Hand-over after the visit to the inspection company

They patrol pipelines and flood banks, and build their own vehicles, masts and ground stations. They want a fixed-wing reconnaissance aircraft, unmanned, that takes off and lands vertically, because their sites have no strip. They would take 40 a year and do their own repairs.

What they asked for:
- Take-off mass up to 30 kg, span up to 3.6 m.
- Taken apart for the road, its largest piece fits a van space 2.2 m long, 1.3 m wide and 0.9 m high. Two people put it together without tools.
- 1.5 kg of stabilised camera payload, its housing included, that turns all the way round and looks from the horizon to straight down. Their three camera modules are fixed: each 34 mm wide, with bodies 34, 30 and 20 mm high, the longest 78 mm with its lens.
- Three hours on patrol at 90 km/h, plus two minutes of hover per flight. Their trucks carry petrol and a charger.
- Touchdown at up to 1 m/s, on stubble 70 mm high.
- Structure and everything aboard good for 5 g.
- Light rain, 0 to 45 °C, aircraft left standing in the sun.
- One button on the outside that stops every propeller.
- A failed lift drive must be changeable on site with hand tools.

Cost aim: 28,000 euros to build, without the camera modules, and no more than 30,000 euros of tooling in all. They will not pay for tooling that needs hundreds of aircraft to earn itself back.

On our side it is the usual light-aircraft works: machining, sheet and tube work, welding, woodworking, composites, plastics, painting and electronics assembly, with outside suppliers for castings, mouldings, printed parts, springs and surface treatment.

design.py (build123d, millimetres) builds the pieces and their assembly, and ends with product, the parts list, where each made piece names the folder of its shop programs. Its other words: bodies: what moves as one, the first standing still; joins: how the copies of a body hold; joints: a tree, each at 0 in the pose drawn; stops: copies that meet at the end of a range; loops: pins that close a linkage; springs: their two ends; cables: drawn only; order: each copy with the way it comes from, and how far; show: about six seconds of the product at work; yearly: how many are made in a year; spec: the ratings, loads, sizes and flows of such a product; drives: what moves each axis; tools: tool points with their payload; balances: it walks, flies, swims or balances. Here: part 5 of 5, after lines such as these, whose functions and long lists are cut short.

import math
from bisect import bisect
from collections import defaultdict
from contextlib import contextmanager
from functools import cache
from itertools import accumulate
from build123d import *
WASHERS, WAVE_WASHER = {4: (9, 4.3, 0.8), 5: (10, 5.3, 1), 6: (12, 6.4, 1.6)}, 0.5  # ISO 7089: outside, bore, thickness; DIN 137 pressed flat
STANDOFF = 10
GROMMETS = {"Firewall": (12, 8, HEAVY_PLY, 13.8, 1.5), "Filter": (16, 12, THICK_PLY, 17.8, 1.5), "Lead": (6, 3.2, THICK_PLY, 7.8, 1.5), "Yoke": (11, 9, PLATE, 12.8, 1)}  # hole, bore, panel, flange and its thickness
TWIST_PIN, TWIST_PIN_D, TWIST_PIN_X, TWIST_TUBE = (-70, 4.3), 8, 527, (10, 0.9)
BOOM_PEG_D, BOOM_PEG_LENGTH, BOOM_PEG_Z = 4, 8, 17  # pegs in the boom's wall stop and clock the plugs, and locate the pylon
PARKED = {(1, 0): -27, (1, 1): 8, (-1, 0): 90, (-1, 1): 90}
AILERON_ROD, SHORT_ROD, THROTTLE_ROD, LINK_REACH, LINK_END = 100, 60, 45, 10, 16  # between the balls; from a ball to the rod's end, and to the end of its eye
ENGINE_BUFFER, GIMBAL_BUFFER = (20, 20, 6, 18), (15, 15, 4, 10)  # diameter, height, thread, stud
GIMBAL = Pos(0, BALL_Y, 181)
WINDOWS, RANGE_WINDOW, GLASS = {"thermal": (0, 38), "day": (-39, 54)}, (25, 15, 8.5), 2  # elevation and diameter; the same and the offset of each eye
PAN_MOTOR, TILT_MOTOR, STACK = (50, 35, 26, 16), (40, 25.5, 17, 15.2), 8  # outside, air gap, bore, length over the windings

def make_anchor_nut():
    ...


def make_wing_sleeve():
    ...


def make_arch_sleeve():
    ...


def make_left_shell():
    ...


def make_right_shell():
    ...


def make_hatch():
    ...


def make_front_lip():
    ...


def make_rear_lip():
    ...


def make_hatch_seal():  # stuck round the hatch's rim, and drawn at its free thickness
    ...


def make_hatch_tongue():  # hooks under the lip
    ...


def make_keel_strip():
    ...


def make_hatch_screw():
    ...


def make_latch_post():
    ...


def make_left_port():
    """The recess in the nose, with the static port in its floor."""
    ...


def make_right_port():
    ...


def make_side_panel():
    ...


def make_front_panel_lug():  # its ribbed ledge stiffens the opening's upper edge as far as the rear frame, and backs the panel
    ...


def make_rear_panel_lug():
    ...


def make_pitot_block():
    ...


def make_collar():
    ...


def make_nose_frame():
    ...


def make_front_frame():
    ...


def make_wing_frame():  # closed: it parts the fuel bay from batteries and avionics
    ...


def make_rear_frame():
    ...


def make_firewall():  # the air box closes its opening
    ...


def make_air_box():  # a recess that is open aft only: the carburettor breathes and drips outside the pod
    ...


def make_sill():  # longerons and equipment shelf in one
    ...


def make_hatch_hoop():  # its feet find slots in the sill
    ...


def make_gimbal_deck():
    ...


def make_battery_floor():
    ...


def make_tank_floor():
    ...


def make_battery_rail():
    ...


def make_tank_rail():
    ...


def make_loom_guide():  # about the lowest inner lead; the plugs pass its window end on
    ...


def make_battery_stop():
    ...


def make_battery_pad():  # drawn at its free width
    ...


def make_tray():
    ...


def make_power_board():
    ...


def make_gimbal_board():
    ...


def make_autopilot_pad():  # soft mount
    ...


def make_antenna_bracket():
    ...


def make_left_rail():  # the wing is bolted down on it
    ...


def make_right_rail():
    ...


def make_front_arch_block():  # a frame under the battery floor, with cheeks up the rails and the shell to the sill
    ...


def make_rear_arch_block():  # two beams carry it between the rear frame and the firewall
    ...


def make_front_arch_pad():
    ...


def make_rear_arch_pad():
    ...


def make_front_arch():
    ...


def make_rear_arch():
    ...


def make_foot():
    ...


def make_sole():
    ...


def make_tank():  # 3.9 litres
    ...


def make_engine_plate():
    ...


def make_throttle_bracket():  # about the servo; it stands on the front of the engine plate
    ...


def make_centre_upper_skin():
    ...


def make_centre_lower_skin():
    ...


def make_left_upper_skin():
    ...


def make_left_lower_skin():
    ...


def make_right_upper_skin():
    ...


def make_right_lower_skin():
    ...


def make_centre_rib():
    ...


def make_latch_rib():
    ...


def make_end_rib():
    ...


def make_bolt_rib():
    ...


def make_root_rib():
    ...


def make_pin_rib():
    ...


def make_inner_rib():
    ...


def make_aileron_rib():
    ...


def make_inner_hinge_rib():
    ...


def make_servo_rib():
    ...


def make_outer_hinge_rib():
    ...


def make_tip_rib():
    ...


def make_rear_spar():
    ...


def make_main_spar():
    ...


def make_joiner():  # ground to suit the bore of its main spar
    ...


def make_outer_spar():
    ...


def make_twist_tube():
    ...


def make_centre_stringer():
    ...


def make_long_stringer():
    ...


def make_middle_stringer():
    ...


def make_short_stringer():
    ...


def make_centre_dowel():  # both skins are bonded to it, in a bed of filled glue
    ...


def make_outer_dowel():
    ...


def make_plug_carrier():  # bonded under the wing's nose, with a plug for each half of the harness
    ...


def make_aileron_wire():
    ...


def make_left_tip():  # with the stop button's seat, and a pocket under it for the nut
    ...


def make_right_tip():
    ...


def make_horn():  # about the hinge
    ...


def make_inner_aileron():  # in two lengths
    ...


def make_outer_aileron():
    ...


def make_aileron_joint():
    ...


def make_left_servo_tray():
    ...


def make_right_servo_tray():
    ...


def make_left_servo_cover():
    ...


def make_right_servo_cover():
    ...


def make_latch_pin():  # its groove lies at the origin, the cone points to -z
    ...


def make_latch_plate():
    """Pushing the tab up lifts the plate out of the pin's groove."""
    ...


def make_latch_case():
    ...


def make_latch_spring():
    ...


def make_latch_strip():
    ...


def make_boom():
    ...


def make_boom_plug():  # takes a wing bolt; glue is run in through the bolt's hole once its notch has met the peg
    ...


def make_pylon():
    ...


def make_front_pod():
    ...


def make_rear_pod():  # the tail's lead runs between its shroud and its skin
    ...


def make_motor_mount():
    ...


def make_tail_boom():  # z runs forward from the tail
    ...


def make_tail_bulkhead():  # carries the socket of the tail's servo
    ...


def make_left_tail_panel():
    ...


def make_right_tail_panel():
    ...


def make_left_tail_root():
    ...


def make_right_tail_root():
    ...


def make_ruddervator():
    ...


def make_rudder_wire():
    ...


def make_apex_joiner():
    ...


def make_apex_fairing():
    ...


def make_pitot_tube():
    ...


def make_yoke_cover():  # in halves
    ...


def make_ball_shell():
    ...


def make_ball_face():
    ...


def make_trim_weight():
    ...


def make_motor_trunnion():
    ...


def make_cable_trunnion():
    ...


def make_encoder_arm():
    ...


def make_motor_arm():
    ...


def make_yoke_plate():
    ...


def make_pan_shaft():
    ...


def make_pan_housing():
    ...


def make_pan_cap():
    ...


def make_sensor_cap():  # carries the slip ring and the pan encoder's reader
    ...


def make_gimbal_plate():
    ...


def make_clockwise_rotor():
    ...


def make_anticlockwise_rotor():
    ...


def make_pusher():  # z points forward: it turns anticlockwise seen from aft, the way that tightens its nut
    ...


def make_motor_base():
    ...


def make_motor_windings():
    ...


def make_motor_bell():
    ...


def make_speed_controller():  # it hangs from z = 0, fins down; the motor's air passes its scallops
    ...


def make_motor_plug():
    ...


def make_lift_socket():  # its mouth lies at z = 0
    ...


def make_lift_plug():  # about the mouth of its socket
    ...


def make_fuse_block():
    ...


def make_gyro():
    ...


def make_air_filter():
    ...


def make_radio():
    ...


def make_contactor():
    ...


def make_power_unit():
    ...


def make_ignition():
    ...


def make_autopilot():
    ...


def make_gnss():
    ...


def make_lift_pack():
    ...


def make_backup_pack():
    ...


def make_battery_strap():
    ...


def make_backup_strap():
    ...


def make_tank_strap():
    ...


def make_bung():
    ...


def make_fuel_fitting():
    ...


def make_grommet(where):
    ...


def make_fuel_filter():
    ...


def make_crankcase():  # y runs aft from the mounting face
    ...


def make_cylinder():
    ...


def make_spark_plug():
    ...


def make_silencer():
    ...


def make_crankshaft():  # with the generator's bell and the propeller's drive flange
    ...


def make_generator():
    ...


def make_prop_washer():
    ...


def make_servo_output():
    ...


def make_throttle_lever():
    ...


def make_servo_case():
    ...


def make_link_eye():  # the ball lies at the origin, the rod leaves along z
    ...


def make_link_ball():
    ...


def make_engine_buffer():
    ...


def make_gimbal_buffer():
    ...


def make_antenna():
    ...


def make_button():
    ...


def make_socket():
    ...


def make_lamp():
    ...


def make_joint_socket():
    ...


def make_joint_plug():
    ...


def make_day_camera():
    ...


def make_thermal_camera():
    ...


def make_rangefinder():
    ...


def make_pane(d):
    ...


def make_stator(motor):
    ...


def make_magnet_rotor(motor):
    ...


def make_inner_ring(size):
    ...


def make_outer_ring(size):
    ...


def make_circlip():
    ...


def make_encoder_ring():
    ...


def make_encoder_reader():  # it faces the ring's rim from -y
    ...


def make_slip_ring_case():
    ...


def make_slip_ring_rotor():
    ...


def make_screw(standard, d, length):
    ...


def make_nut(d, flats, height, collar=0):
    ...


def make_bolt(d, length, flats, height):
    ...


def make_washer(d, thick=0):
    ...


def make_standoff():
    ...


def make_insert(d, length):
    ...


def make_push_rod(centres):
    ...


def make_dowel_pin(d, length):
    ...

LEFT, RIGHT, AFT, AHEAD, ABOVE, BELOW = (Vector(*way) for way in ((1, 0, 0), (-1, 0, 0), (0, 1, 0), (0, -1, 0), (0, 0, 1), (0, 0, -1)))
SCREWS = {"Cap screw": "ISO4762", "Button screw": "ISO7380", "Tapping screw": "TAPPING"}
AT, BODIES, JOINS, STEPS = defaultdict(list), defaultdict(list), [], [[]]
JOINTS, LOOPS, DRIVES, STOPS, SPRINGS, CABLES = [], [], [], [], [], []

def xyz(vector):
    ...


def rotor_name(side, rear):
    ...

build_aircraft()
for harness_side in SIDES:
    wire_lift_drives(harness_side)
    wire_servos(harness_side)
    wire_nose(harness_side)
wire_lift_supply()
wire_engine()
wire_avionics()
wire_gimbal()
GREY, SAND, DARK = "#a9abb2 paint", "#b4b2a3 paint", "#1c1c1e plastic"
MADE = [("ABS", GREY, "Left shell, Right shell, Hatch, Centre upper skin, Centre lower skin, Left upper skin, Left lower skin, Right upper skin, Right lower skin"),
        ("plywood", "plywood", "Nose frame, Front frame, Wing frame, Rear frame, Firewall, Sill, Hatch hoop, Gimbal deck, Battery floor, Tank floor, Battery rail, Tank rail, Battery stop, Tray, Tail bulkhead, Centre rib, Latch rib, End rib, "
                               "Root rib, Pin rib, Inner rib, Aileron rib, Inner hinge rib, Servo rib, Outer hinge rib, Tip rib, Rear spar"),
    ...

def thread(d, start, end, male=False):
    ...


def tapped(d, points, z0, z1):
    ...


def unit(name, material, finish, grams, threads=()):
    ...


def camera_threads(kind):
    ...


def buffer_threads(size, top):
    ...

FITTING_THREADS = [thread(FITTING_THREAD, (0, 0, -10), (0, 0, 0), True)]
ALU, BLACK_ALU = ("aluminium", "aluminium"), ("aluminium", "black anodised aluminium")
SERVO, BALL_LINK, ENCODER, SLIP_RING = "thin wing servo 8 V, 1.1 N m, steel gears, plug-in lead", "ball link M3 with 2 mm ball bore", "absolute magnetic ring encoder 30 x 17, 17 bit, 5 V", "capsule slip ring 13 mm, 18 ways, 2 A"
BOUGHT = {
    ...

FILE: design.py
    "Antenna": unit("blade antenna 2.4 GHz, M8 x 1 bulkhead mount", "glass fibre", "white paint", 55, [thread(8, (0, 0, -12), (0, 0, 0), True)]),
    "Lift pack": unit("lithium polymer battery 6S 22.2 V 10 Ah 25C with protection, thermistor and anti-spark plug", "lithium polymer", "blue plastic", 1350),
    "Backup pack": unit("lithium polymer battery 5S 18.5 V 1.3 Ah with protection, balancer, thermistor and a 15 A fuse in its lead", "lithium polymer", "blue plastic", 180),
    "Battery strap": {**unit("hook-and-loop strap 25 x 450", "fabric", DARK, 12), "flexible": True},
    "Backup strap": {**unit("hook-and-loop strap 25 x 200", "fabric", DARK, 5), "flexible": True},
    "Tank strap": {**unit("hook-and-loop strap 25 x 600", "fabric", DARK, 16), "flexible": True},
    "Bung": unit("fuel tank stopper 24 mm with feed, roll-over vent and filler, and weighted pickup", "rubber FKM", "black rubber", 25),
    "Fuel filter": unit("in-line fuel filter 12 mm for 3 mm hose", *ALU, 8),
    "Filler valve": unit("self-sealing fuel coupling for 3 mm hose, M12 x 1 bulkhead mount", *ALU, 7, FITTING_THREADS),
    "Tank vent": unit("fuel tank breather with flame screen for 3 mm hose, M12 x 1 bulkhead mount", *ALU, 6, FITTING_THREADS),
    **{f"{where} grommet": {**unit(f"rubber grommet {hole} x {bore}, {panel:.0f} mm panel", "rubber NBR", "black rubber", 1), "flexible": True} for where, (hole, bore, panel, *_) in GROMMETS.items()},
    "Air filter": unit("foam air filter 36 x 20 with clamp, for a 20 mm carburettor neck", "rubber NBR", "black rubber", 10),
    "Hatch seal": {**unit("self-adhesive closed-cell EPDM foam tape 6 x 3, 1.3 m", "foam", "black rubber", 4), "flexible": True},
    "Engine buffer": unit("rubber buffer mount 20 x 20 M6, stud 18 mm and tapped hole, chloroprene", "rubber", "black rubber", 20, buffer_threads(ENGINE_BUFFER, -ENGINE_BUFFER[2])),
    "Gimbal buffer": unit("soft rubber buffer mount 15 x 15 M4, two studs 10 mm, 25 Shore A", "rubber", "black rubber", 8, buffer_threads(GIMBAL_BUFFER, GIMBAL_BUFFER[3])),
    "Standoff": unit("hexagon standoff M3 x 10, female-female, 5.5 across flats, brass", "brass", "brass", 1.76, tapped(3, [(0, 0)], 0, STANDOFF / 2) + tapped(3, [(0, 0)], STANDOFF, STANDOFF / 2)),
    "Stop button": unit("sealed latching push button 12 mm, two poles, 24 V 2 A", *BLACK_ALU, 9, FITTING_THREADS),
    "Ground socket": unit("push-pull panel socket 12 mm, 2 poles, 24 V 5 A", "brass", "chrome", 11, FITTING_THREADS),
    "Panel nut M12": unit("thin panel nut M12x1 hexagon 14, 2 thick", "brass", "chrome", 1, tapped(12, [(0, 0)], 0, 2)),
    "Lamp": unit("LED position lamp 12 V 1 W", "PC", DARK, 5),
    "Joint socket": unit("blind-mate socket 14 mm, 8 poles, 3 A", "PA6", DARK, 5),
    "Joint plug": unit("blind-mate plug 14 mm, 8 poles, 3 A", "PA6", DARK, 5),
    "Servo case": unit(SERVO, *BLACK_ALU, 26),
    "Servo output": unit(SERVO, *BLACK_ALU, 2),
    "Link eye": unit(BALL_LINK, "PA6", DARK, 0.6, tapped(3, [(0, 0)], LINK_END, 8)),
    "Link ball": unit(BALL_LINK, "brass", "brass", 0.5),
    "Day camera": unit("zoom camera block 12 V 3 W", *BLACK_ALU, 140, camera_threads("day")),
    "Thermal camera": unit("thermal camera core with lens and video encoder 12 V 2 W", *BLACK_ALU, 110, camera_threads("thermal")),
    "Rangefinder": unit("laser rangefinder module 12 V 1 W", *BLACK_ALU, 50, camera_threads("range")),
    "Gyro": unit("three-axis rate gyro and accelerometer module 5 V 0.1 W, SPI", *BLACK_ALU, 4),
    "Day window": unit("coated glass window 54 x 2", "glass", "#14201c plastic", 11),
    "Thermal window": unit("germanium window 38 x 2", "glass", "#17171f plastic", 12),
    "Range window": unit("coated glass window 15 x 2", "glass", "#123a40 plastic", 1),
    "Pan stator": unit("frameless torque motor 50 x 8, 24 V", "steel", "copper", 83),
    "Pan rotor": unit("frameless torque motor 50 x 8, 24 V", "steel", "steel", 32),
    "Tilt stator": unit("frameless torque motor 40 x 8, 24 V", "steel", "copper", 60),
    "Tilt rotor": unit("frameless torque motor 40 x 8, 24 V", "steel", "steel", 22),
    "Encoder ring": unit(ENCODER, "steel", "blackened steel", 9),
    "Encoder reader": unit(ENCODER, "FR4", "green plastic", 2),
    "Slip ring case": unit(SLIP_RING, "PC", DARK, 6),
    "Slip ring rotor": unit(SLIP_RING, "PC", DARK, 3),
    "Circlip": {**unit("shaft circlip DIN 471 17 x 1", "spring steel", "blackened steel", 0.8), "flexible": True},
    **{f"{bearing} bearing {ring}": {"bought": f"BEARING {size}"} for bearing, size in (("Tilt", 6803), ("Upper pan", 6804), ("Lower pan", 6805)) for ring in ("inner", "outer")},
    **{piece: {"bought": f"{SCREWS[piece.rpartition(' ')[0]]} {piece.split()[-1]}"} for piece in AT if piece.rpartition(" ")[0] in SCREWS},
    **{piece: {"bought": piece.replace("Insert", "INSERT")} for piece in AT if piece.startswith("Insert")},
    **{f"Push rod {length}": {"bought": f"ROD M3x{length}"} for length in (centres - 2 * LINK_REACH for centres in (AILERON_ROD, SHORT_ROD, THROTTLE_ROD))},
    **{f"Lock nut M{d}": {"bought": f"ISO10511 M{d}"} for d in (2, 4, 6, 10)},
    **{f"Washer M{d}": {"bought": f"ISO7089 M{d}"} for d in WASHERS},
    "Wave washer M4": {"bought": "DIN137 M4"}, "Bolt M6x10": {"bought": "ISO4017 M6x10"}, "Thin nut M3": {"bought": "ISO4035 M3"}, "Nut M8x1": {"bought": "ISO4035 M8x1"}, "Twist pin": {"bought": "ISO2338 8x80"},
    "Boom peg": {"bought": "ISO2338 4x8"}}

if __name__ == "__main__":
    assembly = Compound(children=[
        *[at * make_gimbal_deck() for at in AT["Gimbal deck"]],  # Gimbal deck
        *[at * make_gimbal_buffer() for at in AT["Gimbal buffer"]],  # Gimbal buffer
        *[at * make_washer(4) for at in AT["Washer M4"]],  # Washer M4
        *[at * make_nut(4, 7, 3.2, 1.8) for at in AT["Lock nut M4"]],  # Lock nut M4
        *[at * make_gimbal_plate() for at in AT["Gimbal plate"]],  # Gimbal plate
        *[at * make_standoff() for at in AT["Standoff"]],  # Standoff
        *[at * make_screw("ISO7380", 3, 8) for at in AT["Button screw M3x8"]],  # Button screw M3x8
        *[at * make_gimbal_board() for at in AT["Gimbal board"]],  # Gimbal board
        *[at * make_screw("ISO7380", 3, 6) for at in AT["Button screw M3x6"]],  # Button screw M3x6
        *[at * make_nose_frame() for at in AT["Nose frame"]],  # Nose frame
        *[at * make_front_frame() for at in AT["Front frame"]],  # Front frame
        *[at * make_battery_floor() for at in AT["Battery floor"]],  # Battery floor
        *[at * make_battery_rail() for at in AT["Battery rail"]],  # Battery rail
        *[at * make_battery_stop() for at in AT["Battery stop"]],  # Battery stop
        *[at * make_battery_pad() for at in AT["Battery pad"]],  # Battery pad
        *[at * make_insert(4, 6) for at in AT["Insert M4x6"]],  # Insert M4x6
        *[at * make_washer(4, WAVE_WASHER) for at in AT["Wave washer M4"]],  # Wave washer M4
        *[at * make_wing_frame() for at in AT["Wing frame"]],  # Wing frame
        *[at * make_grommet("Lead") for at in AT["Lead grommet"]],  # Lead grommet
        *[at * make_lift_socket() for at in AT["Lift socket"]],  # Lift socket
        *[at * make_tank_floor() for at in AT["Tank floor"]],  # Tank floor
        *[at * make_tank_rail() for at in AT["Tank rail"]],  # Tank rail
        *[at * make_tank() for at in AT["Tank"]],  # Tank
        *[at * make_bung() for at in AT["Bung"]],  # Bung
        *[at * make_tank_strap() for at in AT["Tank strap"]],  # Tank strap
        *[at * make_rear_frame() for at in AT["Rear frame"]],  # Rear frame
        *[at * make_grommet("Filter") for at in AT["Filter grommet"]],  # Filter grommet
        *[at * make_fuel_filter() for at in AT["Fuel filter"]],  # Fuel filter
        *[at * make_fuel_fitting() for at in AT["Filler valve"]],  # Filler valve
        *[at * make_nut(12, 14, 2) for at in AT["Panel nut M12"]],  # Panel nut M12
        *[at * make_ignition() for at in AT["Ignition"]],  # Ignition
        *[at * make_power_unit() for at in AT["Power unit"]],  # Power unit
        *[at * make_throttle_bracket() for at in AT["Throttle bracket"]],  # Throttle bracket
        *[at * make_servo_case() for at in AT["Servo case"]],  # Servo case
        *[at * make_servo_output() for at in AT["Servo output"]],  # Servo output
        *[at * make_screw("TAPPING", 2.2, 6.5) for at in AT["Tapping screw 2.2x6.5"]],  # Tapping screw 2.2x6.5
        *[at * make_sill() for at in AT["Sill"]],  # Sill
        *[at * make_radio() for at in AT["Radio"]],  # Radio
        *[at * make_contactor() for at in AT["Contactor"]],  # Contactor
        *[at * make_fuse_block() for at in AT["Fuse block"]],  # Fuse block
        *[at * make_backup_pack() for at in AT["Backup pack"]],  # Backup pack
        *[at * make_backup_strap() for at in AT["Backup strap"]],  # Backup strap
        *[at * make_loom_guide() for at in AT["Loom guide"]],  # Loom guide
        *[at * make_latch_post() for at in AT["Latch post"]],  # Latch post
        *[at * make_antenna_bracket() for at in AT["Antenna bracket"]],  # Antenna bracket
        *[at * make_front_lip() for at in AT["Front lip"]],  # Front lip
        *[at * make_rear_lip() for at in AT["Rear lip"]],  # Rear lip
        *[at * make_left_shell() for at in AT["Left shell"]],  # Left shell
        *[at * make_left_port() for at in AT["Left port"]],  # Left port
        *[at * make_left_rail() for at in AT["Left rail"]],  # Left rail
        *[at * make_anchor_nut() for at in AT["Anchor nut"]],  # Anchor nut
        *[at * make_button() for at in AT["Stop button"]],  # Stop button
        *[at * make_socket() for at in AT["Ground socket"]],  # Ground socket
        *[at * make_collar() for at in AT["Collar"]],  # Collar
        *[at * make_firewall() for at in AT["Firewall"]],  # Firewall
        *[at * make_engine_buffer() for at in AT["Engine buffer"]],  # Engine buffer
        *[at * make_washer(6) for at in AT["Washer M6"]],  # Washer M6
        *[at * make_nut(6, 10, 5.2, 1.8) for at in AT["Lock nut M6"]],  # Lock nut M6
        *[at * make_grommet("Firewall") for at in AT["Firewall grommet"]],  # Firewall grommet
        *[at * make_fuel_fitting() for at in AT["Tank vent"]],  # Tank vent
        *[at * make_air_box() for at in AT["Air box"]],  # Air box
        *[at * make_front_arch_block() for at in AT["Front arch block"]],  # Front arch block
        *[at * make_rear_arch_block() for at in AT["Rear arch block"]],  # Rear arch block
        *[at * make_keel_strip() for at in AT["Keel strip"]],  # Keel strip
        *[at * make_pitot_block() for at in AT["Pitot block"]],  # Pitot block
        *[at * make_right_shell() for at in AT["Right shell"]],  # Right shell
        *[at * make_right_port() for at in AT["Right port"]],  # Right port
        *[at * make_right_rail() for at in AT["Right rail"]],  # Right rail
        *[at * make_front_panel_lug() for at in AT["Front panel lug"]],  # Front panel lug
        *[at * make_insert(3, 4) for at in AT["Insert M3x4"]],  # Insert M3x4
        *[at * make_rear_panel_lug() for at in AT["Rear panel lug"]],  # Rear panel lug
        *[at * make_pitot_tube() for at in AT["Pitot tube"]],  # Pitot tube
        *[at * make_front_arch() for at in AT["Front arch"]],  # Front arch
        *[at * make_front_arch_pad() for at in AT["Front arch pad"]],  # Front arch pad
        *[at * make_arch_sleeve() for at in AT["Arch sleeve"]],  # Arch sleeve
        *[at * make_foot() for at in AT["Foot"]],  # Foot
        *[at * make_sole() for at in AT["Sole"]],  # Sole
        *[at * make_rear_arch() for at in AT["Rear arch"]],  # Rear arch
        *[at * make_rear_arch_pad() for at in AT["Rear arch pad"]],  # Rear arch pad
        *[at * make_antenna() for at in AT["Antenna"]],  # Antenna
        *[at * make_nut(8, 13, 4) for at in AT["Nut M8x1"]],  # Nut M8x1
        *[at * make_engine_plate() for at in AT["Engine plate"]],  # Engine plate
        *[at * make_crankcase() for at in AT["Crankcase"]],  # Crankcase
        *[at * make_crankshaft() for at in AT["Crankshaft"]],  # Crankshaft
        *[at * make_cylinder() for at in AT["Cylinder"]],  # Cylinder
        *[at * make_spark_plug() for at in AT["Spark plug"]],  # Spark plug
        *[at * make_silencer() for at in AT["Silencer"]],  # Silencer
        *[at * make_generator() for at in AT["Generator"]],  # Generator
        *[at * make_throttle_lever() for at in AT["Throttle lever"]],  # Throttle lever
        *[at * make_air_filter() for at in AT["Air filter"]],  # Air filter
        *[at * make_insert(3, 6) for at in AT["Insert M3x6"]],  # Insert M3x6
        *[at * make_push_rod(THROTTLE_ROD) for at in AT["Push rod 25"]],  # Push rod 25
        *[at * make_screw("ISO4762", 5, 10) for at in AT["Cap screw M5x10"]],  # Cap screw M5x10
        *[at * make_push_rod(SHORT_ROD) for at in AT["Push rod 40"]],  # Push rod 40
        *[at * make_nut(3, 5.5, 1.5) for at in AT["Thin nut M3"]],  # Thin nut M3
        *[at * make_link_eye() for at in AT["Link eye"]],  # Link eye
        *[at * make_link_ball() for at in AT["Link ball"]],  # Link ball
        *[at * make_screw("ISO4762", 2, 10) for at in AT["Cap screw M2x10"]],  # Cap screw M2x10
        *[at * make_nut(2, 4, 1.6, 0.6) for at in AT["Lock nut M2"]],  # Lock nut M2
        *[at * make_bolt(6, 10, 10, 4) for at in AT["Bolt M6x10"]],  # Bolt M6x10
        *[at * make_side_panel() for at in AT["Side panel"]],  # Side panel
        *[at * make_pan_housing() for at in AT["Pan housing"]],  # Pan housing
        *[at * make_pan_shaft() for at in AT["Pan shaft"]],  # Pan shaft
        *[at * make_inner_ring("6805") for at in AT["Lower pan bearing inner"]],  # Lower pan bearing inner
        *[at * make_outer_ring("6805") for at in AT["Lower pan bearing outer"]],  # Lower pan bearing outer
        *[at * make_magnet_rotor(PAN_MOTOR) for at in AT["Pan rotor"]],  # Pan rotor
        *[at * make_inner_ring("6804") for at in AT["Upper pan bearing inner"]],  # Upper pan bearing inner
        *[at * make_outer_ring("6804") for at in AT["Upper pan bearing outer"]],  # Upper pan bearing outer
        *[at * make_stator(PAN_MOTOR) for at in AT["Pan stator"]],  # Pan stator
        *[at * make_pan_cap() for at in AT["Pan cap"]],  # Pan cap
        *[at * make_screw("ISO4762", 3, 8) for at in AT["Cap screw M3x8"]],  # Cap screw M3x8
        *[at * make_encoder_ring() for at in AT["Encoder ring"]],  # Encoder ring
        *[at * make_sensor_cap() for at in AT["Sensor cap"]],  # Sensor cap
        *[at * make_encoder_reader() for at in AT["Encoder reader"]],  # Encoder reader
        *[at * make_screw("ISO4762", 3, 20) for at in AT["Cap screw M3x20"]],  # Cap screw M3x20
        *[at * make_slip_ring_case() for at in AT["Slip ring case"]],  # Slip ring case
        *[at * make_slip_ring_rotor() for at in AT["Slip ring rotor"]],  # Slip ring rotor
        *[at * make_yoke_plate() for at in AT["Yoke plate"]],  # Yoke plate
        *[at * make_grommet("Yoke") for at in AT["Yoke grommet"]],  # Yoke grommet
        *[at * make_screw("ISO4762", 2.5, 8) for at in AT["Cap screw M2.5x8"]],  # Cap screw M2.5x8
        *[at * make_ball_face() for at in AT["Ball face"]],  # Ball face
        *[at * make_pane(WINDOWS["thermal"][1]) for at in AT["Thermal window"]],  # Thermal window
        *[at * make_pane(WINDOWS["day"][1]) for at in AT["Day window"]],  # Day window
        *[at * make_pane(RANGE_WINDOW[1]) for at in AT["Range window"]],  # Range window
        *[at * make_thermal_camera() for at in AT["Thermal camera"]],  # Thermal camera
        *[at * make_day_camera() for at in AT["Day camera"]],  # Day camera
        *[at * make_rangefinder() for at in AT["Rangefinder"]],  # Rangefinder
        *[at * make_trim_weight() for at in AT["Trim weight"]],  # Trim weight
        *[at * make_gyro() for at in AT["Gyro"]],  # Gyro
        *[at * make_ball_shell() for at in AT["Ball shell"]],  # Ball shell
        *[at * make_motor_trunnion() for at in AT["Motor trunnion"]],  # Motor trunnion
        *[at * make_screw("TAPPING", 2.9, 16) for at in AT["Tapping screw 2.9x16"]],  # Tapping screw 2.9x16
        *[at * make_motor_arm() for at in AT["Motor arm"]],  # Motor arm
        *[at * make_inner_ring("6803") for at in AT["Tilt bearing inner"]],  # Tilt bearing inner
        *[at * make_outer_ring("6803") for at in AT["Tilt bearing outer"]],  # Tilt bearing outer
        *[at * make_circlip() for at in AT["Circlip"]],  # Circlip
        *[at * make_magnet_rotor(TILT_MOTOR) for at in AT["Tilt rotor"]],  # Tilt rotor
        *[at * make_stator(TILT_MOTOR) for at in AT["Tilt stator"]],  # Tilt stator
        *[at * make_cable_trunnion() for at in AT["Cable trunnion"]],  # Cable trunnion
        *[at * make_encoder_arm() for at in AT["Encoder arm"]],  # Encoder arm
        *[at * make_screw("ISO7380", 3, 10) for at in AT["Button screw M3x10"]],  # Button screw M3x10
        *[at * make_yoke_cover() for at in AT["Yoke cover"]],  # Yoke cover
        *[at * make_screw("TAPPING", 2.9, 9.5) for at in AT["Tapping screw 2.9x9.5"]],  # Tapping screw 2.9x9.5
        *[at * make_tray() for at in AT["Tray"]],  # Tray
        *[at * make_power_board() for at in AT["Power board"]],  # Power board
        *[at * make_gnss() for at in AT["Satellite receiver"]],  # Satellite receiver
        *[at * make_autopilot_pad() for at in AT["Autopilot pad"]],  # Autopilot pad
        *[at * make_autopilot() for at in AT["Autopilot"]],  # Autopilot
        *[at * make_main_spar() for at in AT["Main spar"]],  # Main spar
        *[at * make_centre_rib() for at in AT["Centre rib"]],  # Centre rib
        *[at * make_twist_tube() for at in AT["Twist tube"]],  # Twist tube
        *[at * make_bolt_rib() for at in AT["Bolt rib"]],  # Bolt rib
        *[at * make_latch_rib() for at in AT["Latch rib"]],  # Latch rib
        *[at * make_latch_case() for at in AT["Latch case"]],  # Latch case
        *[at * make_latch_plate() for at in AT["Latch plate"]],  # Latch plate
        *[at * make_latch_spring() for at in AT["Latch spring"]],  # Latch spring
        *[at * make_end_rib() for at in AT["End rib"]],  # End rib
        *[at * make_joint_socket() for at in AT["Joint socket"]],  # Joint socket
        *[at * make_centre_dowel() for at in AT["Centre dowel"]],  # Centre dowel
        *[at * make_centre_stringer() for at in AT["Centre stringer"]],  # Centre stringer
        *[at * make_centre_lower_skin() for at in AT["Centre lower skin"]],  # Centre lower skin
        *[at * make_centre_upper_skin() for at in AT["Centre upper skin"]],  # Centre upper skin
        *[at * make_plug_carrier() for at in AT["Plug carrier"]],  # Plug carrier
        *[at * make_lift_plug() for at in AT["Lift plug"]],  # Lift plug
        *[at * make_wing_sleeve() for at in AT["Wing sleeve"]],  # Wing sleeve
        *[at * make_screw("ISO4762", 5, 30) for at in AT["Cap screw M5x30"]],  # Cap screw M5x30
        *[at * make_washer(5) for at in AT["Washer M5"]],  # Washer M5
        *[at * make_screw("ISO4762", 5, 25) for at in AT["Cap screw M5x25"]],  # Cap screw M5x25
        *[at * make_boom() for at in AT["Boom"]],  # Boom
        *[at * make_dowel_pin(BOOM_PEG_D, BOOM_PEG_LENGTH) for at in AT["Boom peg"]],  # Boom peg
        *[at * make_boom_plug() for at in AT["Boom plug"]],  # Boom plug
        *[at * make_pylon() for at in AT["Pylon"]],  # Pylon
        *[at * make_front_pod() for at in AT["Front pod"]],  # Front pod
        *[at * make_speed_controller() for at in AT["Speed controller"]],  # Speed controller
        *[at * make_motor_mount() for at in AT["Motor mount"]],  # Motor mount
        *[at * make_motor_base() for at in AT["Motor base"]],  # Motor base
        *[at * make_motor_bell() for at in AT["Motor bell"]],  # Motor bell
        *[at * make_motor_windings() for at in AT["Motor windings"]],  # Motor windings
        *[at * make_screw("ISO4762", 4, 12) for at in AT["Cap screw M4x12"]],  # Cap screw M4x12
        *[at * make_motor_plug() for at in AT["Motor plug"]],  # Motor plug
        *[at * make_rear_pod() for at in AT["Rear pod"]],  # Rear pod
        *[at * make_tail_boom() for at in AT["Tail boom"]],  # Tail boom
        *[at * make_tail_bulkhead() for at in AT["Tail bulkhead"]],  # Tail bulkhead
        *[at * make_apex_joiner() for at in AT["Apex joiner"]],  # Apex joiner
        *[at * make_left_tail_panel() for at in AT["Left tail panel"]],  # Left tail panel
        *[at * make_ruddervator() for at in AT["Ruddervator"]],  # Ruddervator
        *[at * make_horn() for at in AT["Horn"]],  # Horn
        *[at * make_rudder_wire() for at in AT["Rudder wire"]],  # Rudder wire
        *[at * make_left_tail_root() for at in AT["Left tail root"]],  # Left tail root
        *[at * make_joint_plug() for at in AT["Joint plug"]],  # Joint plug
        *[at * make_screw("ISO4762", 2, 12) for at in AT["Cap screw M2x12"]],  # Cap screw M2x12
        *[at * make_left_servo_cover() for at in AT["Left servo cover"]],  # Left servo cover
        *[at * make_right_tail_panel() for at in AT["Right tail panel"]],  # Right tail panel
        *[at * make_right_tail_root() for at in AT["Right tail root"]],  # Right tail root
        *[at * make_right_servo_cover() for at in AT["Right servo cover"]],  # Right servo cover
        *[at * make_apex_fairing() for at in AT["Apex fairing"]],  # Apex fairing
        *[at * make_joiner() for at in AT["Joiner"]],  # Joiner
        *[at * make_outer_spar() for at in AT["Outer spar"]],  # Outer spar
        *[at * make_root_rib() for at in AT["Root rib"]],  # Root rib
        *[at * make_pin_rib() for at in AT["Pin rib"]],  # Pin rib
        *[at * make_dowel_pin(TWIST_PIN_D, 80) for at in AT["Twist pin"]],  # Twist pin
        *[at * make_latch_pin() for at in AT["Latch pin"]],  # Latch pin
        *[at * make_inner_rib() for at in AT["Inner rib"]],  # Inner rib
        *[at * make_aileron_rib() for at in AT["Aileron rib"]],  # Aileron rib
        *[at * make_inner_hinge_rib() for at in AT["Inner hinge rib"]],  # Inner hinge rib
        *[at * make_servo_rib() for at in AT["Servo rib"]],  # Servo rib
        *[at * make_outer_hinge_rib() for at in AT["Outer hinge rib"]],  # Outer hinge rib
        *[at * make_rear_spar() for at in AT["Rear spar"]],  # Rear spar
        *[at * make_tip_rib() for at in AT["Tip rib"]],  # Tip rib
        *[at * make_outer_dowel() for at in AT["Outer dowel"]],  # Outer dowel
        *[at * make_long_stringer() for at in AT["Long stringer"]],  # Long stringer
        *[at * make_middle_stringer() for at in AT["Middle stringer"]],  # Middle stringer
        *[at * make_short_stringer() for at in AT["Short stringer"]],  # Short stringer
        *[at * make_left_lower_skin() for at in AT["Left lower skin"]],  # Left lower skin

        *[at * make_left_servo_tray() for at in AT["Left servo tray"]],  # Left servo tray
        *[at * make_lamp() for at in AT["Lamp"]],  # Lamp
        *[at * make_latch_strip() for at in AT["Latch strip"]],  # Latch strip
        *[at * make_left_upper_skin() for at in AT["Left upper skin"]],  # Left upper skin
        *[at * make_aileron_joint() for at in AT["Aileron joint"]],  # Aileron joint
        *[at * make_inner_aileron() for at in AT["Inner aileron"]],  # Inner aileron
        *[at * make_outer_aileron() for at in AT["Outer aileron"]],  # Outer aileron
        *[at * make_aileron_wire() for at in AT["Aileron wire"]],  # Aileron wire
        *[at * make_left_tip() for at in AT["Left tip"]],  # Left tip
        *[at * make_push_rod(AILERON_ROD) for at in AT["Push rod 80"]],  # Push rod 80
        *[at * make_right_lower_skin() for at in AT["Right lower skin"]],  # Right lower skin
        *[at * make_right_servo_tray() for at in AT["Right servo tray"]],  # Right servo tray
        *[at * make_right_upper_skin() for at in AT["Right upper skin"]],  # Right upper skin
        *[at * make_right_tip() for at in AT["Right tip"]],  # Right tip
        *[at * make_clockwise_rotor() for at in AT["Clockwise rotor"]],  # Clockwise rotor
        *[at * make_screw("ISO7380", 4, 12) for at in AT["Button screw M4x12"]],  # Button screw M4x12
        *[at * make_anticlockwise_rotor() for at in AT["Anticlockwise rotor"]],  # Anticlockwise rotor
        *[at * make_pusher() for at in AT["Pusher"]],  # Pusher
        *[at * make_prop_washer() for at in AT["Propeller washer"]],  # Propeller washer
        *[at * make_nut(10, 16, 8.4, 3) for at in AT["Lock nut M10"]],  # Lock nut M10
        *[at * make_lift_pack() for at in AT["Lift pack"]],  # Lift pack
        *[at * make_battery_strap() for at in AT["Battery strap"]],  # Battery strap
        *[at * make_hatch() for at in AT["Hatch"]],  # Hatch
        *[at * make_hatch_tongue() for at in AT["Hatch tongue"]],  # Hatch tongue
        *[at * make_hatch_hoop() for at in AT["Hatch hoop"]],  # Hatch hoop
        *[at * make_hatch_seal() for at in AT["Hatch seal"]],  # Hatch seal
        *[at * make_hatch_screw() for at in AT["Hatch screw"]],  # Hatch screw
    ])

ROTORS = {rotor_name(side, rear): -1 if (side > 0) != rear else 1 for side, rear in PARKED}
SURFACES = {"left aileron servo": 20, "right aileron servo": -20, "left ruddervator servo": 25, "right ruddervator servo": -25}
product = {
    "name": "Hybrid VTOL reconnaissance aircraft",
    "yearly": 40,
    "pieces": {**{piece: {"folder": piece.lower().replace(" ", "_"), "material": material, "finish": finish} for material, finish, pieces in MADE for piece in pieces.split(", ")}, **BOUGHT},
    "bodies": dict(BODIES),
    "joins": JOINS,
    "joints": JOINTS,
    "loops": LOOPS,
    "stops": STOPS,
    "springs": SPRINGS,
    "drives": DRIVES,
    "tools": [{"on": "Gimbal plate-1", "at": xyz(GIMBAL.position), "payload_kg": 1.5},
              {"on": "Ball face-1", "at": xyz(GIMBAL.position), "payload_kg": 0.1}],  # room for heavier cameras, trimmed to balance
    "cables": CABLES,
    "order": STEPS[0],
    "balances": True,
    "show": [{"move": {**SURFACES, "tilt": -20}, "seconds": 0.8},
             {"move": {**{joint: -angle for joint, angle in SURFACES.items()}, "throttle servo": -37.5, "pusher": 360}, "seconds": 0.9},
             {"move": {**dict.fromkeys(SURFACES, 0), **{rotor: 1440 * way for rotor, way in ROTORS.items()}, "pusher": 1080, "tilt": 100}, "seconds": 1.8, "steady": True},
             {"move": {**{rotor: 2160 * way for rotor, way in ROTORS.items()}, "throttle servo": 37.5, "pusher": 2160, "pan": 120, "tilt": 40}, "seconds": 1.3, "steady": True},
             {"move": {"pusher": 3960, "pan": 360, "tilt": 0}, "seconds": 2, "steady": True}],
    "spec": {"size": [3200, None, None], "grams": 23600,  # 26 kg at take-off, less 3.2 litres of petrol
             "loads": [*({"on": f"Motor mount-{k + 1}", "newtons": 105, "way": xyz(ABOVE)} for k in range(4)), {"on": "Engine plate-1", "newtons": 90, "way": xyz(AHEAD)},  # full thrust
                       {"on": "Battery floor-1", "newtons": 135, "way": xyz(BELOW)}, {"on": "Tank floor-1", "newtons": 150, "way": xyz(BELOW)}, {"on": "Gimbal plate-1", "newtons": 75, "way": xyz(BELOW)}],  # 5 g
             "volts": 44, "hot": {"Cylinder-1": 180, "Spark plug-1": 180, "Silencer-1": 250, "Crankcase-1": 85, "Generator-1": 85}},
}
